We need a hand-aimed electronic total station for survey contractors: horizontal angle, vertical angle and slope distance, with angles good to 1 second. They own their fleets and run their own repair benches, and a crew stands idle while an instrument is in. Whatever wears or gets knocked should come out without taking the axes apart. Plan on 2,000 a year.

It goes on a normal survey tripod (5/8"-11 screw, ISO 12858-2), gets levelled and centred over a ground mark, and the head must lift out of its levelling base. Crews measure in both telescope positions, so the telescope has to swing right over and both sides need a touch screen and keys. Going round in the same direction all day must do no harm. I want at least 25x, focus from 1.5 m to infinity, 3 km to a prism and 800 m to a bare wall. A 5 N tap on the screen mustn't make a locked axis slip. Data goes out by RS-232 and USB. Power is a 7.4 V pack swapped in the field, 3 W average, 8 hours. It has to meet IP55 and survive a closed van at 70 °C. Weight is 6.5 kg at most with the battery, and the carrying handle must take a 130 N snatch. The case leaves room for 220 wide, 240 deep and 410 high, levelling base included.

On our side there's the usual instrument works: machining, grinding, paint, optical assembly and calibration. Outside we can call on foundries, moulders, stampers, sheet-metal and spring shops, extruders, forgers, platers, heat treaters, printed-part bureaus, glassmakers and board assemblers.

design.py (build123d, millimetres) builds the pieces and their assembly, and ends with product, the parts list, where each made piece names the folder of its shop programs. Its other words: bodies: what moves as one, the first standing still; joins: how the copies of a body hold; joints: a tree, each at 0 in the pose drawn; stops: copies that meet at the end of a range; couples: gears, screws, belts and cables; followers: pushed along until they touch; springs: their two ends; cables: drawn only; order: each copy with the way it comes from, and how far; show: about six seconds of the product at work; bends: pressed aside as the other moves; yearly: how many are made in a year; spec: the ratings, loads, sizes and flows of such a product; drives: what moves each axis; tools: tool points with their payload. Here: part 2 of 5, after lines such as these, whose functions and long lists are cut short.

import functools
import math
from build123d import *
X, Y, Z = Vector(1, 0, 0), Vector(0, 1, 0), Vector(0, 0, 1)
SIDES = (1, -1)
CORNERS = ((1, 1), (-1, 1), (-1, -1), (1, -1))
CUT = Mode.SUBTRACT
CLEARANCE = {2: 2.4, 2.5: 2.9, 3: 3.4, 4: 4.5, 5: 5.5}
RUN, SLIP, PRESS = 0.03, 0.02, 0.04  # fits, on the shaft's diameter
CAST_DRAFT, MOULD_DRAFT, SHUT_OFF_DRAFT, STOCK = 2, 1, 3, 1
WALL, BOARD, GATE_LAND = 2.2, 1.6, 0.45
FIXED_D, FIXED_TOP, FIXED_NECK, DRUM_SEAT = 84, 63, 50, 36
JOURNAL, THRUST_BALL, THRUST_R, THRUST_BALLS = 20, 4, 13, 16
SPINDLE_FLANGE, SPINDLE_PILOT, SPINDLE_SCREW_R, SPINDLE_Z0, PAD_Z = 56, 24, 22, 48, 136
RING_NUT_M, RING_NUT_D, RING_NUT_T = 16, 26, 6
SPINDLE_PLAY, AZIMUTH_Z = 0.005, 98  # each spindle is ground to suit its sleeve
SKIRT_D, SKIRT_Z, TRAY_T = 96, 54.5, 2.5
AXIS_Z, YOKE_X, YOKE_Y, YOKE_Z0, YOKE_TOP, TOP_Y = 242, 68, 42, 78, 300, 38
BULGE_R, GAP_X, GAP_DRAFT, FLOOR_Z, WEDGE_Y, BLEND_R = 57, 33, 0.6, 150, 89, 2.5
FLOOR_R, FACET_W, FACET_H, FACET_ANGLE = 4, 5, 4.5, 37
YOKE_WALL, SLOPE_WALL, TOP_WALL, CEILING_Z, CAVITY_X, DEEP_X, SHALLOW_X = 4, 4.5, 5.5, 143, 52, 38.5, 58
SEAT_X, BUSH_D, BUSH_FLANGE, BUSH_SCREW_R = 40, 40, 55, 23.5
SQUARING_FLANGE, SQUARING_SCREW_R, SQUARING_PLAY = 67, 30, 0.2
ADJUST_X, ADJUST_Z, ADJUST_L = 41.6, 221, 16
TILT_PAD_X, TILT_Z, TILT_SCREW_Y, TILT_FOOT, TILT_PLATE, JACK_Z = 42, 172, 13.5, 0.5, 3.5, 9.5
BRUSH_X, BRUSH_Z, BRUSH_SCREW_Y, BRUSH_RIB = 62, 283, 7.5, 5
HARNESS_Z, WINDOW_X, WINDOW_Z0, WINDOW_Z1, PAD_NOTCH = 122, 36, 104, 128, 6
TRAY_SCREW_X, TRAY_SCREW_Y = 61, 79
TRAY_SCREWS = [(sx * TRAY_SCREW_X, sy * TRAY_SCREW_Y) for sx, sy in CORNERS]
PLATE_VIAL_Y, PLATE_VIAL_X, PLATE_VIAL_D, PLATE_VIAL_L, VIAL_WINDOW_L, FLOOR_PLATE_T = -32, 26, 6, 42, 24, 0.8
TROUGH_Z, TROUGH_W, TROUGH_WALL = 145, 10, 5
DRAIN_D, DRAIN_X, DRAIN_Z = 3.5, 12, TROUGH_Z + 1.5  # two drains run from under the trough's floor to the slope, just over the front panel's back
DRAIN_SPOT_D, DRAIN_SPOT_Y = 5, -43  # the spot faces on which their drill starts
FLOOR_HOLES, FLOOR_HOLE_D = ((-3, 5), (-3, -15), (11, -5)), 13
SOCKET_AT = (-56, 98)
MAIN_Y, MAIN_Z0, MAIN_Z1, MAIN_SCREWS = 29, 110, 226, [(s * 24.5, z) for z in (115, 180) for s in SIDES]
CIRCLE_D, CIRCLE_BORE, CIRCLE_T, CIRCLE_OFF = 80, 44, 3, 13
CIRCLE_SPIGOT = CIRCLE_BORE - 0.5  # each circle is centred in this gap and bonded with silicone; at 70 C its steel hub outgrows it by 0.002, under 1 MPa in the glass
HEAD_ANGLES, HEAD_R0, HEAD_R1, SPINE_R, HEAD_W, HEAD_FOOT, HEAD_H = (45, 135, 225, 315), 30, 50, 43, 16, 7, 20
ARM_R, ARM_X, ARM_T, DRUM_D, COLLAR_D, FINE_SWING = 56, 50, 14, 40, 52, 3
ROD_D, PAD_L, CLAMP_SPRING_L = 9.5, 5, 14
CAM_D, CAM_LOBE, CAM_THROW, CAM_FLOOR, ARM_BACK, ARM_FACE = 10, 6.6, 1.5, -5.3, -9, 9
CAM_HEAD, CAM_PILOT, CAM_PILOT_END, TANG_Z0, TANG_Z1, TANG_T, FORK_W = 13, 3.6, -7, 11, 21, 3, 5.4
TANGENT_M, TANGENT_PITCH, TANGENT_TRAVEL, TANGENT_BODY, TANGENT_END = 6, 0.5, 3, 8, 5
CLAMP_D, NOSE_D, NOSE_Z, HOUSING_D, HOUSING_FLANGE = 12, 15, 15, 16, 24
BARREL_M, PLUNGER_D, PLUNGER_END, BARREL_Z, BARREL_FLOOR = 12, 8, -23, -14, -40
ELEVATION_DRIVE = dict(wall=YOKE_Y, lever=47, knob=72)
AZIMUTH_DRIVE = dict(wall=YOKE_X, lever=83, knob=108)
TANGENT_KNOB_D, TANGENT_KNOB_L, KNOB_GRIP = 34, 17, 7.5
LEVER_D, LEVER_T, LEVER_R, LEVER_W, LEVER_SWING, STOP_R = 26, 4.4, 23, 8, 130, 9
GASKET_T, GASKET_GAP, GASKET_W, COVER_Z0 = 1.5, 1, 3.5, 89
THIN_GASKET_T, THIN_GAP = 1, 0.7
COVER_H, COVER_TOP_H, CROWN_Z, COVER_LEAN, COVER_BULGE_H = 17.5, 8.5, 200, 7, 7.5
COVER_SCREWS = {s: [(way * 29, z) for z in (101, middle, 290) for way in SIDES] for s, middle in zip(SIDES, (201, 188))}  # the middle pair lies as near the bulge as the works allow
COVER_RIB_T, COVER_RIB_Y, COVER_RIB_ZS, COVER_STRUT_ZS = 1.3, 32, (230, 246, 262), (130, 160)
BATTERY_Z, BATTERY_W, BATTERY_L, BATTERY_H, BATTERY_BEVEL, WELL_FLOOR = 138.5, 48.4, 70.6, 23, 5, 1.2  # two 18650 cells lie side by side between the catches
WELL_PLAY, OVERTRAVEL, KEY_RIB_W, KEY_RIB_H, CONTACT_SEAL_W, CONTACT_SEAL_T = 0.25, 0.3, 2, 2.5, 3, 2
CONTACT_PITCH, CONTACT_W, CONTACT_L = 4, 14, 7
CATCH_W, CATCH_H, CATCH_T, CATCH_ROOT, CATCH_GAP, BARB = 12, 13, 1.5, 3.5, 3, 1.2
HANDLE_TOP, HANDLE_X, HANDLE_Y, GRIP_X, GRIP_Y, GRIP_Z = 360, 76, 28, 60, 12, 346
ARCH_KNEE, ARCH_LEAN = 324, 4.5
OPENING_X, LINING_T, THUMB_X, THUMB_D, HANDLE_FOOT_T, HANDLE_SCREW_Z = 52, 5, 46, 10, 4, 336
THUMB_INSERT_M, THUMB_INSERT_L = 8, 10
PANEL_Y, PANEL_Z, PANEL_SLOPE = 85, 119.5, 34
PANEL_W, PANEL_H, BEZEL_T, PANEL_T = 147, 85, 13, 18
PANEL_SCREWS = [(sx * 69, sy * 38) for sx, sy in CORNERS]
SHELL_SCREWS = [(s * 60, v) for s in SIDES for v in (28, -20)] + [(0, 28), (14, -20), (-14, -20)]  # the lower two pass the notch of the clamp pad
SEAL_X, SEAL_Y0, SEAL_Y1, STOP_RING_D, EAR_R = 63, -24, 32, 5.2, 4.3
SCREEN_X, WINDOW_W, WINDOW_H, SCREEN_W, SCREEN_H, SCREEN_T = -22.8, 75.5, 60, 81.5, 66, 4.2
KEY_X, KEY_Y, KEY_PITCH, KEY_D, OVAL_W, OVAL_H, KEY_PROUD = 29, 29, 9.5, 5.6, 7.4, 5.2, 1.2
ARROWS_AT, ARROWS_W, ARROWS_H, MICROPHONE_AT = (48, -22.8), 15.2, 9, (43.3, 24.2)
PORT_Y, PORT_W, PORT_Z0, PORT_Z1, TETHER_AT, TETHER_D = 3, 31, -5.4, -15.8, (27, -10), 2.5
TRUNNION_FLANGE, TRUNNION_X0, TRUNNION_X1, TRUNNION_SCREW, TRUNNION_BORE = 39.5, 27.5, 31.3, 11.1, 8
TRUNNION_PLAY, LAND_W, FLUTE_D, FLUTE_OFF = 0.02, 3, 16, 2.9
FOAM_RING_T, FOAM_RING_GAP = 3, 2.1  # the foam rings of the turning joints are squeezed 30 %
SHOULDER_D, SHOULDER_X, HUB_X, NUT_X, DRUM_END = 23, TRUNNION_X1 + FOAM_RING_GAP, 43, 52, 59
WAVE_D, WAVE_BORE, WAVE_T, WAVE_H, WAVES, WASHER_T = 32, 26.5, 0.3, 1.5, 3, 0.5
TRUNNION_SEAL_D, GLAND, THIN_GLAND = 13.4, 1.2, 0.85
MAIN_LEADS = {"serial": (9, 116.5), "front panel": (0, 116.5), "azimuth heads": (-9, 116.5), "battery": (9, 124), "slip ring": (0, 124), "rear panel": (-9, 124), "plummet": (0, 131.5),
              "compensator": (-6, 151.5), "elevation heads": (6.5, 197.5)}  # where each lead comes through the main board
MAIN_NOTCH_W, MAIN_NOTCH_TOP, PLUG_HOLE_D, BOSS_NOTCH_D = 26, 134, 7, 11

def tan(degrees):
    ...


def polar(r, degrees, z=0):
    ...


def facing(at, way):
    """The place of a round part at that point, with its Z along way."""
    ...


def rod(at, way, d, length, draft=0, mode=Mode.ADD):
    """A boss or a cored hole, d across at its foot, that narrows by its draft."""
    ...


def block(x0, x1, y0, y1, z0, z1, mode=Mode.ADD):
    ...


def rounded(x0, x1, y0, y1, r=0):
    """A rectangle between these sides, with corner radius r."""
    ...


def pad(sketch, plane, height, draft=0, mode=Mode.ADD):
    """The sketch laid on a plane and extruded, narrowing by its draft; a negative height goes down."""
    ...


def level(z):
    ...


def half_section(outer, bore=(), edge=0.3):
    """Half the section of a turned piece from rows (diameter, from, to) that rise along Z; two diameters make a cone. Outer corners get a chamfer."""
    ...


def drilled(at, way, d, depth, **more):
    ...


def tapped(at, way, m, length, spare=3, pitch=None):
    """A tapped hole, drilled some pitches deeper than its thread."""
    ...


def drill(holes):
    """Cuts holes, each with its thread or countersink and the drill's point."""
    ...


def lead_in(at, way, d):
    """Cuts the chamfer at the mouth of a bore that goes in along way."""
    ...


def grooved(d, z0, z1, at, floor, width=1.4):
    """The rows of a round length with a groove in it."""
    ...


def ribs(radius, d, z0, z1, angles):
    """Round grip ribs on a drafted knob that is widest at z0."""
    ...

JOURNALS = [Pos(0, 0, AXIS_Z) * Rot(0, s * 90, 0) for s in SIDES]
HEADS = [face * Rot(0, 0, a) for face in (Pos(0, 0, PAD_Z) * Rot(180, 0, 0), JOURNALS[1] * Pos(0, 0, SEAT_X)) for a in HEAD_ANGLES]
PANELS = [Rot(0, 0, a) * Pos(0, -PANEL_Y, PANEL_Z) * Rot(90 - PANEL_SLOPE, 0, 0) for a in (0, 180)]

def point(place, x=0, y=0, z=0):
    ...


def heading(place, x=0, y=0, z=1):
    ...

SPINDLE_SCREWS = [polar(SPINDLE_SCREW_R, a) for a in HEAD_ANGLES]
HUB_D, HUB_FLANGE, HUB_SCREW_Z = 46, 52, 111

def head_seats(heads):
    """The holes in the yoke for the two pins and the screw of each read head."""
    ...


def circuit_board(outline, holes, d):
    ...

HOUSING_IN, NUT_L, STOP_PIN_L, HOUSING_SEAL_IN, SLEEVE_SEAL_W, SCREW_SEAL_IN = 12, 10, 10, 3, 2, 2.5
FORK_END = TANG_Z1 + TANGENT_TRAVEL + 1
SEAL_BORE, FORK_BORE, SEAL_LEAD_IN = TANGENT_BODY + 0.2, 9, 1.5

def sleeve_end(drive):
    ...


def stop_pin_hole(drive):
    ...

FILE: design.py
def tangent_housing(drive):
    """An O-ring 14 x 1 seals it in the yoke, and one of 12 x 1.5 the sleeve in it."""
    wall, end = drive["wall"], drive["lever"] - 0.1
    with BuildPart() as housing:
        revolve(half_section([*grooved(HOUSING_D - SLIP, wall - HOUSING_IN, wall, wall - HOUSING_SEAL_IN, HOUSING_D - 2 * THIN_GLAND), (HOUSING_FLANGE, wall, end)],
                             [(CLAMP_D, wall - HOUSING_IN, end - SLEEVE_SEAL_W), (CLAMP_D + 2 * GLAND + 0.1, end - SLEEVE_SEAL_W, end)], 0.2), Axis.Z)
        drill([stop_pin_hole(drive)])
    return housing.part


def clamp_sleeve(drive):
    """The tangent screw's O-ring passes the fork's edges untouched, and is led into its bore by a cone of 15 degrees behind them."""
    nose, lever, end = drive["wall"] - HOUSING_IN, drive["lever"], sleeve_end(drive)
    mouth, throat = FORK_END + 0.5, FORK_END + 0.5 + SEAL_LEAD_IN
    with BuildPart() as sleeve:
        revolve(half_section([(NOSE_D, NOSE_Z, nose), (CLAMP_D - RUN, nose, lever), (CLAMP_D - 1 + 2 * PRESS, lever, end)],
                             [(FORK_BORE, NOSE_Z, mouth), ((FORK_BORE, SEAL_BORE), mouth, throat), (SEAL_BORE, throat, end - NUT_L), (TANGENT_M, end - NUT_L, end)]), Axis.Z)
        block(-NOSE_D, NOSE_D, -FORK_W / 2, FORK_W / 2, NOSE_Z, FORK_END, CUT)
    return sleeve.part


def screw_collar(drive):
    return sleeve_end(drive) - NUT_L - TANGENT_TRAVEL


def tangent_screw(drive):
    """With the groove of an O-ring 6.5 x 1."""
    collar, seat = screw_collar(drive), drive["knob"] - TANGENT_KNOB_L
    with BuildPart() as screw:
        revolve(half_section([((2, TANGENT_BODY), TANG_Z1, TANG_Z1 + 3), *grooved(TANGENT_BODY, TANG_Z1 + 3, collar, collar - SCREW_SEAL_IN, SEAL_BORE - 2 * THIN_GLAND),
                              (TANGENT_M - 0.8, collar, collar + 1.5), (TANGENT_M, collar + 1.5, seat), (TANGENT_END + PRESS, seat, seat + KNOB_GRIP)], edge=0.2), Axis.Z)
    return screw.part


BARREL_CAP, BARREL_CAP_T = 15, 3


def plunger_barrel(drive):
    wall = -drive["wall"]
    with BuildPart() as barrel:
        revolve(half_section([(BARREL_CAP, wall - BARREL_CAP_T, wall), (BARREL_M - 1.5, wall, wall + 2), (BARREL_M, wall + 2, wall + 10), (BARREL_M - 1.5, wall + 10, BARREL_Z)],
                             [(0, wall - BARREL_CAP_T, BARREL_FLOOR), (PLUNGER_D, BARREL_FLOOR, BARREL_Z)]), Axis.Z)
        block(-BARREL_CAP, BARREL_CAP, -1, 1, wall - BARREL_CAP_T, wall - BARREL_CAP_T + 1.5, CUT)
    return barrel.part


def make_azimuth_housing():
    return tangent_housing(AZIMUTH_DRIVE)


def make_elevation_housing():
    return tangent_housing(ELEVATION_DRIVE)


def make_azimuth_clamp_sleeve():
    return clamp_sleeve(AZIMUTH_DRIVE)


def make_elevation_clamp_sleeve():
    return clamp_sleeve(ELEVATION_DRIVE)


def make_azimuth_tangent_screw():
    return tangent_screw(AZIMUTH_DRIVE)


def make_elevation_tangent_screw():
    return tangent_screw(ELEVATION_DRIVE)


def make_azimuth_barrel():
    return plunger_barrel(AZIMUTH_DRIVE)


def make_elevation_barrel():
    return plunger_barrel(ELEVATION_DRIVE)


def make_plunger():
    with BuildPart() as plunger:
        revolve(half_section([(PLUNGER_D - 2 * RUN, PLUNGER_END, ARM_BACK - 2), ((PLUNGER_D - 2 * RUN, 2), ARM_BACK - 2, ARM_BACK)]), Axis.Z)
    return plunger.part


PLUNGER_SPRING = dict(wire=1, outer=7.6, active_coils=10, free_length=24.5, fitted_length=PLUNGER_END - BARREL_FLOOR)  # 16 to 37 N, more than the fork drags on the tang
CLAMP_SPRING = dict(wire=1.8, outer=9.2, active_coils=4.5, free_length=16.4, fitted_length=CLAMP_SPRING_L)  # 140 N on the pad hold 0.9 N m, at 630 MPa in the wire


def coil(spring):
    with BuildPart() as tube:
        revolve(half_section([(spring["outer"], 0, spring["fitted_length"])], [(spring["outer"] - 2 * spring["wire"], 0, spring["fitted_length"])], 0), Axis.Z)
    return tube.part


def make_plunger_spring():
    return coil(PLUNGER_SPRING)


def make_clamp_spring():
    return coil(CLAMP_SPRING)


def make_tangent_knob():
    core = TANGENT_KNOB_D - 1
    with BuildPart() as knob:
        rod((0, 0, 0), Z, core, TANGENT_KNOB_L, MOULD_DRAFT)
        fillet(knob.faces().sort_by(Axis.Z)[-1].edges(), 2)
        ribs(core / 2 - 0.4, 1.8, 0, TANGENT_KNOB_L - 2.5, range(0, 360, 10))
        rod((0, 0, 0), Z, core - 2 * WALL, TANGENT_KNOB_L - WALL, MOULD_DRAFT, CUT)
        rod((0, 0, TANGENT_KNOB_L - WALL), -Z, TANGENT_END + 4.5, TANGENT_KNOB_L - WALL, 0.5)
        revolve(half_section([((2 * STOP_R + 1.6, 2 * STOP_R + 2), 0, TANGENT_KNOB_L - WALL)], [((2 * STOP_R - 1.6, 2 * STOP_R - 2), 0, TANGENT_KNOB_L - WALL)], 0), Axis.Z)  # meets the stop pin
        rod((0, 0, 0), Z, TANGENT_END, KNOB_GRIP + 0.3, mode=CUT)
        rod((0, 0, KNOB_GRIP), Z, TANGENT_END - 0.5, TANGENT_KNOB_L - WALL - KNOB_GRIP, MOULD_DRAFT, CUT)
    return knob.part


STOP_ANGLE = 130


def make_clamp_lever():
    with BuildSketch() as outline:
        Circle(LEVER_D / 2)
        add(rounded(0, LEVER_R, -LEVER_W / 2, LEVER_W / 2, 1.5))
        fillet([v for v in outline.vertices() if abs(Vector(v).length - LEVER_D / 2) < 0.01 and v.X > 0], 2)
    with BuildSketch() as stop_slot:
        SlotArc(Edge.make_circle(STOP_R, Plane.XY, STOP_ANGLE, STOP_ANGLE + LEVER_SWING), 2.2)
    with BuildPart() as lever:
        pad(outline.sketch, level(0), LEVER_T, MOULD_DRAFT)
        rod((0, 0, 0), Z, CLAMP_D - 1, LEVER_T, mode=CUT)
        pad(stop_slot.sketch, level(0), LEVER_T, mode=CUT)
    return lever.part


# ---------------------------------------------------------------- yoke

ELEVATION_Z = AXIS_Z - ARM_R
ADJUST_TIP = math.sqrt((SQUARING_FLANGE / 2) ** 2 - (AXIS_Z - ADJUST_Z - 1.15) ** 2)
BUSH_SCREWS = [polar(BUSH_SCREW_R, a) for a in (0, 120, 240)]
SQUARING_BUSH_SCREWS = [polar(SQUARING_SCREW_R, a) for a in HEAD_ANGLES]


def slope_y(z, depth=PANEL_T):
    """How far from the middle the sloping face lies that is depth behind a panel's face."""
    return PANEL_Y - depth / math.cos(math.radians(PANEL_SLOPE)) - (z - PANEL_Z) * tan(PANEL_SLOPE)


def slope_z(y, depth=PANEL_T):
    return PANEL_Z + (slope_y(PANEL_Z, depth) - y) / tan(PANEL_SLOPE)


def side_outline(foot, inset=0, top=YOKE_TOP, bulge=True, corner=4, foot_corner=0):
    """A standard seen from the side: up from the points of its foot, round the bulge and in to the top."""
    y, r = YOKE_Y - inset, BULGE_R - inset
    crease = math.sqrt(r * r - y * y)
    with BuildSketch() as sketch:
        with BuildLine():
            for s in SIDES:
                Polyline((0, foot[0][1]), *[(s * a, b) for a, b in foot], (s * y, AXIS_Z - crease))
                ThreePointArc((s * y, AXIS_Z - crease), (s * r, AXIS_Z), (s * y, AXIS_Z + crease)) if bulge else Line((s * y, AXIS_Z - crease), (s * y, AXIS_Z + crease))
                Polyline((s * y, AXIS_Z + crease), (s * (TOP_Y - inset), top), (0, top))
        make_face()
        for z, radius in ((top, corner), (foot[0][1], foot_corner), (AXIS_Z + crease, 8 if bulge else 40), (AXIS_Z - crease, 8 * bulge)):
            if radius:
                fillet([v for v in sketch.vertices() if abs(v.Y - z) < 1e-4 and abs(v.X) > 1], radius)
    return sketch.sketch


def side_plane(s, x):
    """Seen from outside the standard on side s."""
    return Plane((s * x, 0, 0), x_dir=Y * s, z_dir=X * s)


def yoke_gap():
    """The room between the standards, with the trough of the plate vial."""
    trough = rounded(-PLATE_VIAL_X - 4.5, PLATE_VIAL_X + 4.5, PLATE_VIAL_Y - TROUGH_W / 2, PLATE_VIAL_Y + TROUGH_W / 2, 3)
    with BuildPart() as gap:
        with BuildSketch(Plane.XZ) as sketch:
            top = GAP_X + (YOKE_TOP - 3 - FLOOR_Z) * tan(GAP_DRAFT)
            Polygon((-GAP_X, FLOOR_Z), (GAP_X, FLOOR_Z), (top, YOKE_TOP - 3), (top + 5, YOKE_TOP + 2), (-top - 5, YOKE_TOP + 2), (-top, YOKE_TOP - 3), align=None)
            fillet(sketch.vertices().group_by(Axis.Y)[0], FLOOR_R)
        extrude(amount=BULGE_R + 8, both=True)
        pad(trough, level(FLOOR_Z + 1), TROUGH_Z - FLOOR_Z - 1, CAST_DRAFT)
    return gap.part


def yoke_blend(s):
    """What the blend takes off the inner edges of the standard on side s."""
    with BuildPart() as standard:
        pad(side_outline([(YOKE_Y, FLOOR_Z)]), side_plane(s, GAP_X - 1), 10)
        split(bisect_by=Plane((s * GAP_X, 0, FLOOR_Z), z_dir=(s, 0, -tan(GAP_DRAFT))))
        fillet([e for e in standard.faces().sort_by(lambda f: f.normal_at().X * s)[0].edges() if e.center().Z > FLOOR_Z + 1], BLEND_R)
    with BuildPart() as blend:
        block(s * (GAP_X - 1), s * (GAP_X + 6), -BULGE_R - 1, BULGE_R + 1, FLOOR_Z + FLOOR_R, YOKE_TOP + 1)
        add(standard.part, mode=CUT)
    return blend.part


def bulge_facets(s):
    """What the facets take off the inner edges of the bulges, in front of and behind the standard on side s."""
    corner = Face(Wire.make_polygon([(s * (GAP_X + x), BULGE_R + r, 0) for x, r in ((0, -FACET_H), (2 * FACET_W, FACET_H), (0, FACET_H))]))
    return [Pos(0, 0, AXIS_Z) * Rot(a - FACET_ANGLE, 0, 0) * Solid.revolve(corner, 2 * FACET_ANGLE, Axis.X) for a in (0, 180)]


def yoke_cavity():
    """The room under the floor, round the pads of the spindle, of the read heads and of the vial's trough."""
    bottom, depth = YOKE_Z0 - STOCK, PANEL_T + SLOPE_WALL
    tip = WEDGE_Y - 5

    def section(y0, y1, top):
        low = slope_z(tip, depth)
        return Plane.YZ * Face(Wire.make_polygon([(y0 - 0.3, bottom), (y1 + 0.3, bottom), (y1, low), (slope_y(top, depth), top), (-slope_y(top, depth), top), (y0, low)]))
    with BuildPart() as front_corners:
        pad(rounded(-YOKE_X + 4.5, YOKE_X - 4.5, -70, -YOKE_Y - 2, 3), level(bottom), 38, CAST_DRAFT)
        extrude(section(-tip, tip, CEILING_Z), YOKE_X, both=True, mode=Mode.INTERSECT)
    with BuildPart() as room:
        pad(rounded(-CAVITY_X - 2, CAVITY_X + 2, -WEDGE_Y, WEDGE_Y), level(bottom), CEILING_Z - bottom, 1.5)
        extrude(section(-tip, tip, CEILING_Z), YOKE_X, both=True, mode=Mode.INTERSECT)
        fillet([e for e in room.edges() if e.center().Z > bottom + 0.1 and abs(e.center().X) > 1], 2.5)
        add(front_corners.part)
        with BuildSketch() as pads:
            Circle(SPINDLE_FLANGE / 2 + 1)
            with PolarLocations(HEAD_R1 / 2 + 1, 4, HEAD_ANGLES[0]):
                RectangleRounded(HEAD_R1, HEAD_W + 2, 2)
            with Locations((-SPINDLE_FLANGE / 2, 0)):
                SlotCenterToCenter(SPINDLE_FLANGE, 8, mode=CUT)
        pad(pads.sketch, level(CEILING_Z), PAD_Z - STOCK - CEILING_Z, CAST_DRAFT, CUT)
        pad(rounded(-PLATE_VIAL_X - 8, PLATE_VIAL_X + 8, -BULGE_R, PLATE_VIAL_Y + TROUGH_W / 2 + YOKE_WALL, 3), level(CEILING_Z), TROUGH_Z - TROUGH_WALL - CEILING_Z, CAST_DRAFT, CUT)
    return room.part


def yoke_pocket(s):
    """The room in the standard on side s, round its seats and bosses."""
    mouth = YOKE_X + STOCK

    def pocket(x, z0, top):
        lean = (mouth - x) * tan(1.5)
        return [side_plane(s, at) * side_outline([(YOKE_Y - YOKE_WALL - k, z0 + k)], YOKE_WALL + k, top - k, foot_corner=3) for at, k in ((mouth, 0), (x, lean))]

    def boss(y0, y1, z0, z1, x0, x1, r=3):
        pad(rounded(s * y0, s * y1, z0, z1, r), side_plane(s, x1), x0 - x1, -1.5, CUT)
    with BuildPart() as room:
        loft(pocket(SHALLOW_X, COVER_Z0 + YOKE_WALL, YOKE_TOP - TOP_WALL), ruled=True)
        with BuildPart(mode=Mode.PRIVATE) as deep:
            loft(pocket(DEEP_X, COVER_Z0 + YOKE_WALL, YOKE_TOP - TOP_WALL), ruled=True)
            pad(rounded(-YOKE_Y, YOKE_Y, COVER_Z0 - 9, FLOOR_Z), side_plane(s, DEEP_X), SHALLOW_X - DEEP_X, 1.5, CUT)
        add(deep.part, mode=Mode.REPLACE)
        pad(rounded(-15, 15, HARNESS_Z - 10, HARNESS_Z + 14, 4), side_plane(s, SHALLOW_X), CAVITY_X - 1 - SHALLOW_X, CAST_DRAFT)
        rod((s * DEEP_X, 0, AXIS_Z), X * s, SQUARING_FLANGE + 3 if s > 0 else 2 * HEAD_R1 + 1, SEAT_X + STOCK - DEEP_X, 10, CUT)
        rod((s * (SEAT_X + STOCK), 0, AXIS_Z), X * -s, BUSH_D - 3, SEAT_X + STOCK - GAP_X, CAST_DRAFT)
        for y, z in COVER_SCREWS[s] + (MAIN_SCREWS if s < 0 else []):
            way, high, runs_down = math.copysign(1, y), z > AXIS_Z, z < MAIN_Z0 or s < 0 and ELEVATION_Z < z < AXIS_Z
            boss(y - way * 4, way * (YOKE_Y + 2), z - 4 - 6 * runs_down, z + 4 + 4 * high, DEEP_X, mouth)
        if s > 0:
            for way in SIDES:
                boss(way * (YOKE_Y - 10), way * (YOKE_Y + 12), ELEVATION_Z - 11, ELEVATION_Z + 11, DEEP_X, ARM_X + 12)
                boss(way * (ADJUST_TIP + ADJUST_L - 8.5), way * (BULGE_R + 4), ADJUST_Z - 5, ADJUST_Z + 5, DEEP_X, ADJUST_X + 5)
                boss(way * BRUSH_SCREW_Y - BRUSH_RIB / 2, way * BRUSH_SCREW_Y + BRUSH_RIB / 2, BRUSH_Z - 3, YOKE_TOP, DEEP_X, BRUSH_X, 2)
        else:
            boss(-16, 16, TILT_Z - 14, TILT_Z + 14, DEEP_X, TILT_PAD_X + STOCK)
    return room.part


@functools.cache
def yoke_casting():
    foot = [(WEDGE_Y, YOKE_Z0 - STOCK), (WEDGE_Y, slope_z(WEDGE_Y)), (YOKE_Y, slope_z(YOKE_Y))]
    rooms = [yoke_gap(), yoke_blend(1), yoke_blend(-1), bulge_facets(1), bulge_facets(-1), yoke_cavity(), yoke_pocket(1), yoke_pocket(-1)]
    with BuildPart() as yoke:
        pad(side_outline(foot), side_plane(1, -YOKE_X - STOCK), 2 * (YOKE_X + STOCK))
        for room in rooms:
            add(room, mode=CUT)
        for s in SIDES:
            pad(rounded(-WINDOW_X, WINDOW_X, WINDOW_Z0, WINDOW_Z1, 4), Plane((0, s * slope_y(WINDOW_Z0 - 2), 0), x_dir=X * -s, z_dir=Y * s), -28, CAST_DRAFT, CUT)
        # Push rod, spring and pad of the azimuth clamp come out through this notch under the rear window
        pad(rounded(-PAD_NOTCH, PAD_NOTCH, AZIMUTH_Z - PAD_NOTCH, WINDOW_Z0 + 6, PAD_NOTCH - 1), Plane((0, slope_y(AZIMUTH_Z - PAD_NOTCH - 2), 0), x_dir=-X, z_dir=Y), -20, CAST_DRAFT, CUT)
    return yoke.part


DRAINS = [(s * DRAIN_X, DRAIN_SPOT_Y, DRAIN_Z) for s in SIDES]
YOKE_HOLES = {
    "under": [tapped(p + Z * PAD_Z, Z, 4, 7.5) for p in SPINDLE_SCREWS]
    + head_seats(HEADS[:4])
    + [tapped((*p, YOKE_Z0), Z, 3, 6.5) for p in TRAY_SCREWS]
    + [tapped((TRAY_SCREW_X, ARM_R, YOKE_Z0), Z, 4, AZIMUTH_Z - HOUSING_D / 2 - YOKE_Z0 + 1.5)],
    "right": [tapped((YOKE_X, y, z), -X, 3, 7.5) for y, z in COVER_SCREWS[1]]
    + [tapped(point(JOURNALS[0], p.X, p.Y, SEAT_X), -X, 3, SEAT_X - GAP_X + 0.5) for p in SQUARING_BUSH_SCREWS]
    + [tapped((BRUSH_X, s * BRUSH_SCREW_Y, BRUSH_Z), -X, 2, 5) for s in SIDES]
    + [tapped((ARM_X + 12, 7 - YOKE_Y, ELEVATION_Z), -X, 3, 5.5)],
    "left": [tapped((-YOKE_X, y, z), X, 3, 7.5) for y, z in COVER_SCREWS[-1]] + [tapped((-YOKE_X, y, z), X, 3, 5.5) for y, z in MAIN_SCREWS]
    + [tapped(point(JOURNALS[1], p.X, p.Y, SEAT_X), X, 3, SEAT_X - GAP_X + 0.5) for p in BUSH_SCREWS]
    + head_seats(HEADS[4:])
    + [tapped((-TILT_PAD_X, s * TILT_SCREW_Y, TILT_Z), X, 3, 5.8, 1.6) for s in SIDES]
    + [tapped((-YOKE_X, ARM_R, AZIMUTH_Z), X, BARREL_M, 17, pitch=1), tapped((-YOKE_X, *SOCKET_AT), X, 12, 7.5, 2, pitch=1)],
    "top": [tapped((s * THUMB_X, 0, YOKE_TOP), -Z, THUMB_INSERT_M, THUMB_INSERT_L + 1.5, 1.6, pitch=1) for s in SIDES]
    + [tapped((s * PLATE_VIAL_X, PLATE_VIAL_Y, TROUGH_Z), -Z, 3, 5.2, 1.5) for s in SIDES],  # blind: 2.3 of metal stay over the read heads
    "faces": [tapped(point(panel, *p, -PANEL_T), -heading(panel), 3, 7) for panel in PANELS for p in SHELL_SCREWS]
    + [tapped((ARM_X, YOKE_Y, ELEVATION_Z), -Y, BARREL_M, 13, 1, pitch=1)]
    + [tapped((ADJUST_X, s * (ADJUST_TIP + ADJUST_L), ADJUST_Z), Y * -s, 3, 10.2, 0.5) for s in SIDES]
    + [drilled(p, Y, DRAIN_D, PLATE_VIAL_Y - DRAIN_SPOT_Y) for p in DRAINS],
}
ADJUST_BORE, HEAD_SEAT_R = 6, HEAD_R1 + 1


@functools.cache
def make_yoke():
    with BuildPart() as yoke:
        add(yoke_casting())
        block(-YOKE_X, YOKE_X, -PANEL_Y - 9, PANEL_Y + 9, YOKE_Z0, HANDLE_TOP, Mode.INTERSECT)
        block(-CAVITY_X + 2, CAVITY_X - 2, -YOKE_Y - 3, YOKE_Y + 3, PAD_Z - 2 * STOCK, PAD_Z, CUT)
        rod((0, 0, PAD_Z), Z, SPINDLE_PILOT, 2.5, mode=CUT)
        rod((SEAT_X, 0, AXIS_Z), X, SQUARING_FLANGE + 3.5, 2 * STOCK, mode=CUT)
        rod((-SEAT_X, 0, AXIS_Z), -X, 2 * HEAD_SEAT_R, 2 * STOCK, mode=CUT)
        block(-TILT_PAD_X, -TILT_PAD_X - 2 * STOCK, -17, 17, TILT_Z - 15, TILT_Z + 15, CUT)
        rod((-SEAT_X, 0, AXIS_Z), X, BUSH_D, 2 * SEAT_X, mode=CUT)
        rod((YOKE_X, ARM_R, AZIMUTH_Z), -X, HOUSING_D, YOKE_X - CAVITY_X, mode=CUT)
        rod((ARM_X, -YOKE_Y, ELEVATION_Z), Y, HOUSING_D, HOUSING_IN, mode=CUT)
        lead_in((0, 0, PAD_Z), Z, SPINDLE_PILOT)
        lead_in((YOKE_X, ARM_R, AZIMUTH_Z), -X, HOUSING_D)
        lead_in((ARM_X, -YOKE_Y, ELEVATION_Z), Y, HOUSING_D)
        for s in SIDES:
            lead_in((s * SEAT_X, 0, AXIS_Z), X * -s, BUSH_D)
            rod((ADJUST_X, s * (ADJUST_TIP + ADJUST_L), ADJUST_Z), Y * s, ADJUST_BORE, BULGE_R - ADJUST_L, mode=CUT)
        for p in DRAINS:
            rod(p, -Y, DRAIN_SPOT_D, DRAIN_SPOT_D, mode=CUT)
        drill([h for group in YOKE_HOLES.values() for h in group])
    return yoke.part


TRAY_Z1, TRAY_Z0 = YOKE_Z0 - THIN_GAP, YOKE_Z0 - THIN_GAP - TRAY_T
TRAY_HOLES = [drilled((*p, TRAY_Z0), Z, CLEARANCE[3], YOKE_Z0 - TRAY_Z0 + 0.5) for p in TRAY_SCREWS]


def eared_gasket(outer, inner, screws):
    """A foam frame with an ear round the stop ring of each screw."""
    with BuildSketch() as frame:
        add(outer)
        add(inner, mode=CUT)
        with Locations(*screws):
            Circle(EAR_R)
            Circle(STOP_RING_D / 2 + 0.1, mode=CUT)
    return frame.sketch


def tray_outline(inset):
    return rounded(inset - YOKE_X, YOKE_X - inset, inset - WEDGE_Y, WEDGE_Y - inset, max(1, 3 - inset))


def make_bottom_gasket():
    with BuildPart() as gasket:
        pad(eared_gasket(tray_outline(0.5), tray_outline(0.5 + GASKET_W), TRAY_SCREWS), level(0), THIN_GASKET_T)
    return gasket.part


def bottom_cover_casting():
    with BuildPart() as cover:
        pad(tray_outline(0), level(TRAY_Z1), -TRAY_T, 5)
        for p in TRAY_SCREWS:
            rod((*p, TRAY_Z1), Z, STOP_RING_D, THIN_GAP, 5)
        rod((0, 0, TRAY_Z0), -Z, SKIRT_D, TRAY_Z0 - SKIRT_Z, CAST_DRAFT)
        fillet([e for e in cover.edges().filter_by(GeomType.CIRCLE) if abs(e.radius - SKIRT_D / 2) < 0.01], 2)
        revolve(half_section([((FIXED_D + 1, FIXED_D + 1.6), SKIRT_Z, SKIRT_Z + 5), ((SKIRT_D - 6.5, SKIRT_D - 5), SKIRT_Z + 7, TRAY_Z1)], edge=0), Axis.Z, mode=CUT)
    return cover.part


def make_bottom_cover():
    with BuildPart() as cover:
        add(bottom_cover_casting())
        drill(TRAY_HOLES)
    return cover.part


def make_floor_plate():
    with BuildPart() as plate:
        with BuildSketch():
            RectangleRounded(2 * (GAP_X - FLOOR_R), 2 * YOKE_Y - 4, 2)
            with Locations(*FLOOR_HOLES):
                Circle(FLOOR_HOLE_D / 2, mode=CUT)
            with Locations((0, PLATE_VIAL_Y)):
                RectangleRounded(PLATE_VIAL_L + 1, PLATE_VIAL_D, 1, mode=CUT)
            with Locations((-PLATE_VIAL_X - FLOOR_R / 2, PLATE_VIAL_Y)):
                SlotCenterToCenter(FLOOR_R, 6, mode=CUT)
        extrude(amount=FLOOR_PLATE_T)
    return plate.part


EAR_Z0, EAR_Z1, CAPSTAN_D, CAPSTAN_Z0, CAPSTAN_Z1 = TROUGH_Z + 0.6, TROUGH_Z + 2.6, 7, FLOOR_Z + 1.2, FLOOR_Z + 5.5
CAPSTAN_TIP = TROUGH_Z - 4
CAPSTAN_HOLES = [drilled(polar(CAPSTAN_D / 2, a, (CAPSTAN_Z0 + CAPSTAN_Z1) / 2), polar(-1, a), 2, CAPSTAN_D + 0.5) for a in (0, 90)]


def make_capstan_screw():
    with BuildPart() as screw:
        revolve(half_section([(3, CAPSTAN_TIP, EAR_Z1 - 1.1), (2.3, EAR_Z1 - 1.1, EAR_Z1), (5.5, EAR_Z1, CAPSTAN_Z0), (CAPSTAN_D, CAPSTAN_Z0, CAPSTAN_Z1)]), Axis.Z)
        drill(CAPSTAN_HOLES)
    return screw.part


ECCENTRIC_D, ECCENTRIC_HEAD, ECCENTRIC_T, ECCENTRIC_OFF, ECCENTRIC_SLOT = 5, 7, 2, 0.3, 1
ECCENTRIC_HOLE = drilled((-ECCENTRIC_OFF, 0, ECCENTRIC_T), -Z, 3.1, ECCENTRIC_T + TILT_PLATE)


def eccentric_blank():
    return round_part([(ECCENTRIC_D - SLIP, TILT_FOOT + 0.2 - TILT_PLATE, 0), (ECCENTRIC_HEAD, 0, ECCENTRIC_T)], edge=0.2)


def make_eccentric_bush():
    """Turned by its slot, it swings the compensator about the other screw by 38' either way."""
    with BuildPart() as bush:
        add(eccentric_blank())
        block(-ECCENTRIC_HEAD, ECCENTRIC_HEAD, -ECCENTRIC_SLOT / 2, ECCENTRIC_SLOT / 2, ECCENTRIC_T - ECCENTRIC_SLOT, ECCENTRIC_T, CUT)
        drill([ECCENTRIC_HOLE])
    return bush.part


def make_main_board():
    """The leads come through the notch and two holes to sockets on its front; the compensator is set through the other two. Two bosses of the cover pass its edges."""
    with BuildSketch() as outline:
        add(rounded(-MAIN_Y, MAIN_Y, MAIN_Z0, MAIN_Z1, 3))
        add(rounded(-MAIN_NOTCH_W / 2, MAIN_NOTCH_W / 2, MAIN_Z0 - 5, MAIN_NOTCH_TOP, 2), mode=CUT)
        with Locations(MAIN_LEADS["compensator"], MAIN_LEADS["elevation heads"]):
            Circle(PLUG_HOLE_D / 2, mode=CUT)
        with Locations((-TILT_SCREW_Y, TILT_Z)):
            Circle(ECCENTRIC_HEAD / 2 + 1, mode=CUT)
        with Locations((TILT_SCREW_Y, TILT_Z)):
            SlotCenterToCenter(2 * JACK_Z, 4, rotation=90, mode=CUT)
        with Locations(*[(y, z) for y, z in COVER_SCREWS[-1] if MAIN_Z0 < z < MAIN_Z1]):
            Circle(BOSS_NOTCH_D / 2, mode=CUT)
    return circuit_board(outline.sketch, MAIN_SCREWS, 3.2)


# ---------------------------------------------------------------- axis 2

BUSH_END, BUSH_RELIEF, BUSH_GROOVE_X, BUSH_GROOVE_W = HUB_X - 0.1, 0.5, 37, 2.1
BUSH_HOLES = [drilled(p + Z * (BUSH_END - BUSH_RELIEF), -Z, CLEARANCE[3], HUB_X - SEAT_X, countersink=6.8) for p in BUSH_SCREWS]

SQUARING_BUSH_HOLES = [drilled(p + Z * BUSH_END, -Z, CLEARANCE[3], HUB_X - SEAT_X + 0.5) for p in SQUARING_BUSH_SCREWS]
TRUNNION_SCREWS = [(sx * TRUNNION_SCREW, sy * TRUNNION_SCREW) for sx, sy in CORNERS]
TRUNNION_HOLES = [drilled((*p, TRUNNION_X1), -Z, CLEARANCE[3], TRUNNION_X1 - TRUNNION_X0 + 0.5, countersink=6.8) for p in TRUNNION_SCREWS]
DRUM_HOLES = [tapped((s * 17, 0, DRUM_END), -Z, 2, 4.5) for s in SIDES]


LAND_X0, LAND_X1 = [(SHOULDER_X + HUB_X + s * LAND_W) / 2 for s in (-1, 1)]
WAVE_X = HUB_X - WASHER_T - WAVE_H


def flanged_bush(play, flange, relief, down, holes):
    """A bush of axis 2, with the groove of an O-ring 37 x 1.5. A flute under its narrow land leaves a V, in which the journal lies by its weight;
    the axis then runs through the middles of the two journals, whether or not their seats are in line."""
    start, end = SHOULDER_X, BUSH_END - relief
    bore = [(SHOULDER_D + 1, start, start + relief)] * (relief > 0) + [(JOURNAL + 1, start + relief, LAND_X0 - 1), ((JOURNAL + 1, JOURNAL), LAND_X0 - 1, LAND_X0), (JOURNAL, LAND_X0, LAND_X1), (JOURNAL + 1, LAND_X1, end)]
    with BuildPart() as bush:
        revolve(half_section([*grooved(BUSH_D - play, start, SEAT_X, BUSH_GROOVE_X, BUSH_D - 2 * GLAND, BUSH_GROOVE_W), (flange, SEAT_X, end)], bore, 0.2), Axis.Z)
        rod((down * FLUTE_OFF, 0, start), Z, FLUTE_D, end - start, mode=CUT)
        drill(holes)
    return bush.part


def make_squaring_bush():
    """A wave washer in its recess draws the trunnion's ground shoulder onto its inner face with 30 N, so axis 2 has no end float; a harder push meets the drum after 0.1.
    Two set screws shift it until axis 2 is square to axis 1."""
    with BuildPart() as bush:
        add(flanged_bush(SQUARING_PLAY, SQUARING_FLANGE, 0, 1, SQUARING_BUSH_HOLES))
        rod((0, 0, WAVE_X), Z, WAVE_D + 0.4, BUSH_END - WAVE_X, mode=CUT)
    return bush.part


def make_floating_bush():
    return flanged_bush(RUN, BUSH_FLANGE, BUSH_RELIEF, -1, BUSH_HOLES)


def make_trunnion():
    with BuildPart() as trunnion:
        revolve(half_section([(TRUNNION_FLANGE - SLIP, TRUNNION_X0, TRUNNION_X1), (SHOULDER_D, TRUNNION_X1, SHOULDER_X), (JOURNAL - TRUNNION_PLAY, SHOULDER_X, HUB_X),
                              (RING_NUT_M - SLIP, HUB_X, NUT_X - 2), (RING_NUT_M - 1.5, NUT_X - 2, NUT_X - 0.4), (RING_NUT_M, NUT_X - 0.4, NUT_X + RING_NUT_T + 0.5)],
                             [(TRUNNION_BORE, TRUNNION_X0, NUT_X + RING_NUT_T + 0.5)]), Axis.Z)
        drill(TRUNNION_HOLES)
    return trunnion.part


def make_dust_ring():
    with BuildPart() as ring:
        revolve(half_section([(SHOULDER_D + 8, 0, FOAM_RING_T)], [(SHOULDER_D - 0.6, 0, FOAM_RING_T)], 0), Axis.Z)
    return ring.part


def make_clamp_drum():
    with BuildPart() as drum:
        revolve(half_section([(DRUM_D - 2 * RUN, HUB_X, HUB_X + ARM_T + 0.1), (HUB_D, HUB_X + ARM_T + 0.1, DRUM_END)], [(RING_NUT_M, HUB_X, NUT_X), (RING_NUT_D + 1, NUT_X, DRUM_END)]), Axis.Z)
        drill(DRUM_HOLES)
    return drum.part


def make_elevation_hub():
    seat = SEAT_X + CIRCLE_OFF
    with BuildPart() as hub:
        revolve(half_section([(RING_NUT_D + 4, HUB_X, seat - 3), (HUB_FLANGE, seat - 3, seat), (CIRCLE_SPIGOT, seat, seat + CIRCLE_T + 0.5)],
                             [(RING_NUT_M, HUB_X, NUT_X), (RING_NUT_D + 1, NUT_X, seat + CIRCLE_T + 0.5)]), Axis.Z)
    return hub.part


# ---------------------------------------------------------------- side covers and handle

def cover_body(inset):
    """The outside of a side cover, or the room in it: a crowned, leaning shell and the low disc over the bulge."""
    high, drop, run = COVER_H - inset, COVER_H - COVER_TOP_H, YOKE_TOP - CROWN_Z
    with BuildSketch(Plane.YZ) as crown:
        with BuildLine():
            arc = JernArc((CROWN_Z, high), (1, 0), (run * run + drop * drop) / (2 * drop) - inset, -11)
            Polyline(arc @ 1, ((arc @ 1).X, 0), (COVER_Z0 - 5, 0), (COVER_Z0 - 5, high), (CROWN_Z, high))
        make_face()
    with BuildPart() as disc:
        rod((0, AXIS_Z, 0), Z, 2 * (BULGE_R - inset) - 0.2, COVER_BULGE_H - inset, 8)
        fillet(disc.faces().sort_by(Axis.Z)[-1].edges(), 3 - inset)
        block(-BULGE_R, BULGE_R, AXIS_Z - 45, AXIS_Z + 45, 0, COVER_H, Mode.INTERSECT)
    with BuildPart() as body:
        k = inset * 1.06
        pad(side_outline([(YOKE_Y - k, COVER_Z0 + k)], k, YOKE_TOP - k, False, 10 - k, 10 - k), Plane.XY, COVER_H + 1, math.degrees(math.atan(COVER_LEAN / COVER_H)))
        extrude(crown.sketch, YOKE_Y + 5, both=True, mode=Mode.INTERSECT)
        fillet([e for f in body.faces() if f.normal_at().Z > 0.9 for e in f.edges() if abs(e.center().Y - CROWN_Z) > 0.1], 3.4 - inset)
        add(disc.part)
        fillet([e for e in body.edges() if abs(e.center().Z - COVER_BULGE_H + inset) < 1e-3 and abs(e.center().X) < YOKE_Y and e.length > BULGE_R], WALL / 2 + inset)
    return body.part


def well_outline(grow):
    return rounded(-BATTERY_W / 2 - grow, BATTERY_W / 2 + grow, BATTERY_Z - BATTERY_L / 2 - grow, BATTERY_Z + BATTERY_L / 2 + grow, 3 + grow)


WELL_SIDES = [Pos(0, BATTERY_Z, 0) * Rot(0, 0, s * 90) * Pos(0, BATTERY_W / 2, 0) for s in SIDES]
WELL_MOUTH, PACK_Z0 = WELL_PLAY + (COVER_H - WELL_FLOOR) * tan(MOULD_DRAFT), WELL_FLOOR + OVERTRAVEL
CONTACT_SEAL_Z = PACK_Z0 - 0.7 * CONTACT_SEAL_T
CATCH_WINDOW_IN, COVER_RING_D, COVER_RING_GAP = 1.5, 5.4, 0.8


def well():
    with BuildPart() as hollow:
        pad(well_outline(WELL_MOUTH), level(COVER_H), WELL_FLOOR - COVER_H, MOULD_DRAFT)
        fillet(hollow.faces().sort_by(Axis.Z)[0].edges(), WALL / 2)
    return hollow.part


def well_wall():
    """The well from behind, with the round at its root under the cover's face."""
    with BuildPart() as wall:
        pad(well_outline(WALL + WELL_MOUTH), level(COVER_H), -COVER_H, MOULD_DRAFT)
        pad(well_outline(2 * WALL + WELL_MOUTH), level(COVER_H), -WALL)
        fillet(wall.faces().filter_by(Plane.XY).sort_by(Axis.Z)[1].inner_wires()[0].edges(), WALL / 2)
    return wall.part


def catch_windows():
    with BuildPart() as window:
        pad(rounded(-CATCH_W / 2 - 0.8, CATCH_W / 2 + 0.8, -CATCH_WINDOW_IN, 4.5), level(-2), CATCH_H + 2, SHUT_OFF_DRAFT)
    return [side * window.solid() for side in WELL_SIDES]


def make_catch_plug():
    """It shuts the window that the mould leaves under a catch of the battery."""
    with BuildPart() as plug:
        add(WELL_SIDES[0].inverse() * catch_windows()[0])
        block(-CATCH_W, CATCH_W, -CATCH_W, BARB + 1.9, WELL_FLOOR - WALL, CATCH_H, Mode.INTERSECT)
        block(-CATCH_W, CATCH_W, -CATCH_W, BARB + 0.3, WELL_FLOOR - 0.2, CATCH_H, CUT)
    return plug.part


def contact_outline(grow, r=0):
    return rounded(-CONTACT_W / 2 - grow, CONTACT_W / 2 + grow, -CONTACT_L / 2 - grow, CONTACT_L / 2 + grow, r)


def make_contact_seal():
    """It keeps rain from the contacts, and presses the pack out against its catches."""
    with BuildPart() as seal:
        pad(contact_outline(0.5 + CONTACT_SEAL_W, 2), level(0), CONTACT_SEAL_T)
        pad(contact_outline(0.5, 0.5), level(0), CONTACT_SEAL_T, mode=CUT)
    return seal.part


def key_rib(grow):
    """At the top end only, between the cells: a pack that is turned round doesn't go in."""
    end = BATTERY_Z + BATTERY_L / 2
    return rounded(-KEY_RIB_W / 2 - grow, KEY_RIB_W / 2 + grow, end - KEY_RIB_H - grow, end + 1.5, 0.5)


def cover_ribs(s):
    """Two ribs run from boss to boss; three across them carry the rim of the bulge, and short struts the rim below it. Foam of 60 kPa lifts the rim by 0.08 and stays squeezed 28 %."""
    bottom, middle, top = [z for y, z in COVER_SCREWS[s][::2]]
    with BuildSketch() as grid:
        with Locations(*[(way * COVER_RIB_Y, (bottom + top) / 2) for way in SIDES]):
            Rectangle(COVER_RIB_T, top - bottom)
        with Locations(*[(0, z) for z in COVER_RIB_ZS]):
            Rectangle(2 * BULGE_R, COVER_RIB_T)
        with Locations(*[(way * (COVER_RIB_Y + YOKE_Y) / 2, z) for way in SIDES for z in COVER_STRUT_ZS]):
            Rectangle(YOKE_Y - COVER_RIB_Y, COVER_RIB_T)
    return grid.sketch


@functools.cache
def side_cover(s):
    outside, inside, battery = cover_body(0), cover_body(WALL), s > 0
    with BuildPart() as room:
        add(inside)
        for p in COVER_SCREWS[s]:
            rod((*p, COVER_H), -Z, 10.4, COVER_H, 1.5, CUT)
        pad(cover_ribs(s), level(0), COVER_H, -0.5, CUT)
        if battery:
            add(well_wall(), mode=CUT)
    with BuildPart() as cover:
        add(outside)
        add(room.part, mode=CUT)
        block(-YOKE_Y, YOKE_Y, COVER_Z0 - 1, COVER_Z0 + GATE_LAND, 0, WALL, CUT)  # flat for the gate
        for p in COVER_SCREWS[s]:
            rod((*p, 0), -Z, 8, GASKET_GAP, 5)
            rod((*p, COVER_H), -Z, 6.9, COVER_H - 2, MOULD_DRAFT, CUT)
            rod((*p, 2), -Z, CLEARANCE[3], 2 + GASKET_GAP, mode=CUT)
            rod((*p, -GASKET_GAP), Z, COVER_RING_D, COVER_RING_GAP, mode=CUT)  # seat of an O-ring 3 x 1
        if battery:
            pad(well_outline(WALL), level(0), WELL_FLOOR - WALL, 5)
            add(well(), mode=CUT)
            pad(key_rib(0), level(WELL_FLOOR), CATCH_H, MOULD_DRAFT)
            add(catch_windows(), mode=CUT)
            pad(contact_outline(0.7 + CONTACT_SEAL_W, 2), Plane((0, BATTERY_Z, WELL_FLOOR)), CONTACT_SEAL_Z - WELL_FLOOR, mode=CUT)
            pad(contact_outline(0), Plane((0, BATTERY_Z, WELL_FLOOR)), -WALL, mode=CUT)
    return cover.part


def make_left_cover():
    return side_cover(-1)


def make_right_cover():
    return side_cover(1)


def make_cover_gasket():
    """Self-adhesive: it is laid from its carrier film on the milled face of the standard, flush with its outline."""
    with BuildPart() as gasket:
        for k, mode in ((0, Mode.ADD), (GASKET_W, CUT)):
            pad(side_outline([(YOKE_Y - k, COVER_Z0 + k)], k, YOKE_TOP - k, True, 10 - k, 10 - k), Plane.XY, GASKET_T, mode=mode)
    return gasket.part


def handle_sides(inset):
    """The handle seen from the side: wide at the feet, narrow at the grip."""
    return Plane.YZ * Face(Wire.make_polygon([(inset - HANDLE_Y, YOKE_TOP), (HANDLE_Y - inset, YOKE_TOP), (GRIP_Y - inset, HANDLE_TOP), (inset - GRIP_Y, HANDLE_TOP)]))


def handle_body(inset):
    with BuildSketch(Plane.XZ) as front:
        with BuildLine():
            for s in SIDES:
                foot, top = (s * (HANDLE_X - inset), YOKE_TOP), (s * (GRIP_X - 2 - inset), HANDLE_TOP - inset)
                SagittaArc(foot, top, -s * 1.5)
                Line(top, (0, top[1]))
                Line(foot, (0, YOKE_TOP))
        make_face()
        fillet([v for v in front.vertices().group_by(Axis.Y)[-1] if abs(v.X) > 1], 8 - inset)
    with BuildPart() as body:
        extrude(front.sketch, HANDLE_Y + 1, both=True)
        extrude(handle_sides(inset * 1.04), HANDLE_X + 1, both=True, mode=Mode.INTERSECT)
        fillet([e for e in body.edges() if e.center().Z > YOKE_TOP + 1 and abs(e.center().Y) > 1], 4.5 - inset)
    return body.part


def handle_opening(grow):
    """The arch under the grip, seen from the front."""
    with BuildSketch() as arch:
        Polygon(*[(s * (x + grow), z) for s in SIDES for x, z in ((OPENING_X + 0.5, YOKE_TOP), (OPENING_X, ARCH_KNEE), (OPENING_X - ARCH_LEAN, GRIP_Z + grow))[::s]], align=None)
        fillet(arch.vertices().group_by(Axis.Y)[-1], 2 + grow)
        fillet([v for v in arch.vertices() if abs(v.Y - ARCH_KNEE) < 1e-4], 40 + grow)
    return arch.sketch


ARCH_SLOPE = ARCH_LEAN / (GRIP_Z - ARCH_KNEE)
HANDLE_SCREWS = [facing((s * (OPENING_X - ARCH_SLOPE * (HANDLE_SCREW_Z - ARCH_KNEE)), 0, HANDLE_SCREW_Z), (-s, 0, -ARCH_SLOPE)) for s in SIDES]
HANDLE_HOLES = [tapped(point(place, z=-LINING_T), -heading(place), 2, 5.8) for place in HANDLE_SCREWS]
LINING_HOLES = [drilled(place.position, -heading(place), CLEARANCE[2], LINING_T + 1, countersink=4.6) for place in HANDLE_SCREWS]


def handle_arch(grow=1):
    return extrude((Plane.XZ * handle_opening(grow)).face(), HANDLE_Y + 1, both=True, mode=Mode.PRIVATE).solid()


@functools.cache
def handle_moulding():
    outside, inside = handle_body(0), handle_body(2.5)
    with BuildPart() as webs:
        for s in SIDES:
            pad(rounded(s * (OPENING_X - 1), s * HANDLE_X, -2, 2), level(HANDLE_SCREW_Z - 3), HANDLE_TOP - HANDLE_SCREW_Z + 3, -0.5)
        add(handle_arch(LINING_T), mode=CUT)
    with BuildPart() as room:
        add(inside)
        add(webs.part, mode=CUT)
    with BuildPart() as handle:
        add(outside)
        add(room.part, mode=CUT)
        add(handle_arch(), mode=CUT)
        block(GATE_LAND - HANDLE_X, HANDLE_X - GATE_LAND, -HANDLE_Y, HANDLE_Y, YOKE_TOP, HANDLE_TOP, Mode.INTERSECT)  # flat for the gate
    return handle.part


def make_handle():
    with BuildPart() as handle:
        add(handle_moulding())
        drill(HANDLE_HOLES)
    return handle.part


def lining_moulding():
    with BuildPart() as feet:
        for s in SIDES:
            with BuildSketch(level(YOKE_TOP)):
                add(rounded(s * (THUMB_X - 6), s * (OPENING_X + 2), -9, 9, 5.5))
            extrude(amount=HANDLE_FOOT_T + 1)
        with BuildSketch(Plane.YZ):
            Polygon((-10, YOKE_TOP), (10, YOKE_TOP), (10, YOKE_TOP + HANDLE_FOOT_T - 0.2), (0, YOKE_TOP + HANDLE_FOOT_T), (-10, YOKE_TOP + HANDLE_FOOT_T - 0.2), align=None)
        extrude(amount=HANDLE_X, both=True, mode=Mode.INTERSECT)
    with BuildPart() as lining:
        lean = HANDLE_Y * tan(0.6)
        for grow, way, mode in ((LINING_T, -1, Mode.ADD), (0, 1, CUT)):
            for s in SIDES:
                loft([Plane.XZ * handle_opening(grow), Plane.XZ.offset(s * HANDLE_Y) * handle_opening(grow + way * lean)], ruled=True, mode=mode)
        extrude(handle_sides(2.8), HANDLE_X, both=True, mode=Mode.INTERSECT)
        add(feet.part)
        for s in SIDES:
            rod((s * THUMB_X, 0, YOKE_TOP), Z, CLEARANCE[5], HANDLE_FOOT_T, mode=CUT)
    return lining.part


def make_handle_lining():
    with BuildPart() as lining:
        add(lining_moulding())
        drill(LINING_HOLES)
    return lining.part


def make_thumb_screw():
    with BuildPart() as screw:
        revolve(half_section([(5, -HANDLE_FOOT_T - 6, -2), (3.8, -2, 0), (THUMB_D, 0, 6)], edge=0.5), Axis.Z)
    return screw.part


# ---------------------------------------------------------------- panels

PANEL_BOARD_Z = -WALL - SCREEN_T
POWER_KEY = (KEY_X + 3 * KEY_PITCH, KEY_Y)
ROUND_KEYS = ([(KEY_X + i * KEY_PITCH, KEY_Y - j * KEY_PITCH) for i in range(3) for j in range(1, 5)] + [POWER_KEY]
              + [(ARROWS_AT[0] + i * ARROWS_W / 2, ARROWS_AT[1] + j * ARROWS_H / 2) for i, j in ((1, 0), (0, 1), (-1, 0), (0, -1))])
OVAL_KEYS = [(KEY_X + i * KEY_PITCH, KEY_Y - j * KEY_PITCH) for i, j in ((0, 0), (1, 0), (2, 0), (3, 1), (3, 2), (3, 3), (3, 4), (0, 5), (0, 6))]
INSERT_Z, INSERT_L, PANEL_SCREW_Z = -BEZEL_T, 4, -4.4


def key_shapes(grow):
    with BuildSketch() as keys:
        with Locations(*ROUND_KEYS):
            Circle(KEY_D / 2 + grow)
        with Locations(*OVAL_KEYS):
            Ellipse(OVAL_W / 2 + grow, OVAL_H / 2 + grow)
    return keys.sketch


def panel_outline(inset):
    return rounded(inset - PANEL_W / 2, PANEL_W / 2 - inset, inset - PANEL_H / 2, PANEL_H / 2 - inset, 4.5 - inset)


def corner_pads():
    with BuildSketch() as pads:
        for (x, y), (sx, sy) in zip(PANEL_SCREWS, CORNERS):
            add(rounded(x - sx * EAR_R, x + sx * 9, y - sy * EAR_R, y + sy * 9, 4))
    return pads.sketch


def panel_room(grow=0):
    """The room inside the walls and the corner pads."""
    with BuildSketch() as plan:
        add(panel_outline(WALL))
        add(corner_pads(), mode=CUT)
        fillet([v for v in plan.vertices() if abs(v.X) > PANEL_W / 2 - WALL - 0.01 or abs(v.Y) > PANEL_H / 2 - WALL - 0.01], 1.5)
        if grow:
            offset(amount=grow)
    return plan.sketch


def port_notch(z0, z1, draft=0):
    with BuildPart() as notch:
        pad(rounded(PANEL_W / 2 - WALL - 1, PANEL_W / 2 + 0.5, PORT_Y - PORT_W / 2, PORT_Y + PORT_W / 2), level(z0), z1 - z0, draft)
    return notch.solid()


def bezel_notch():
    """Its edges lean, so that the core that fills it shuts on the cavity at an angle."""
    return port_notch(-BEZEL_T, PORT_Z0, SHUT_OFF_DRAFT)


def screen_outline(grow):
    return rounded(-SCREEN_W / 2 - grow, SCREEN_W / 2 + grow, -SCREEN_H / 2 - grow, SCREEN_H / 2 + grow, 0.6)
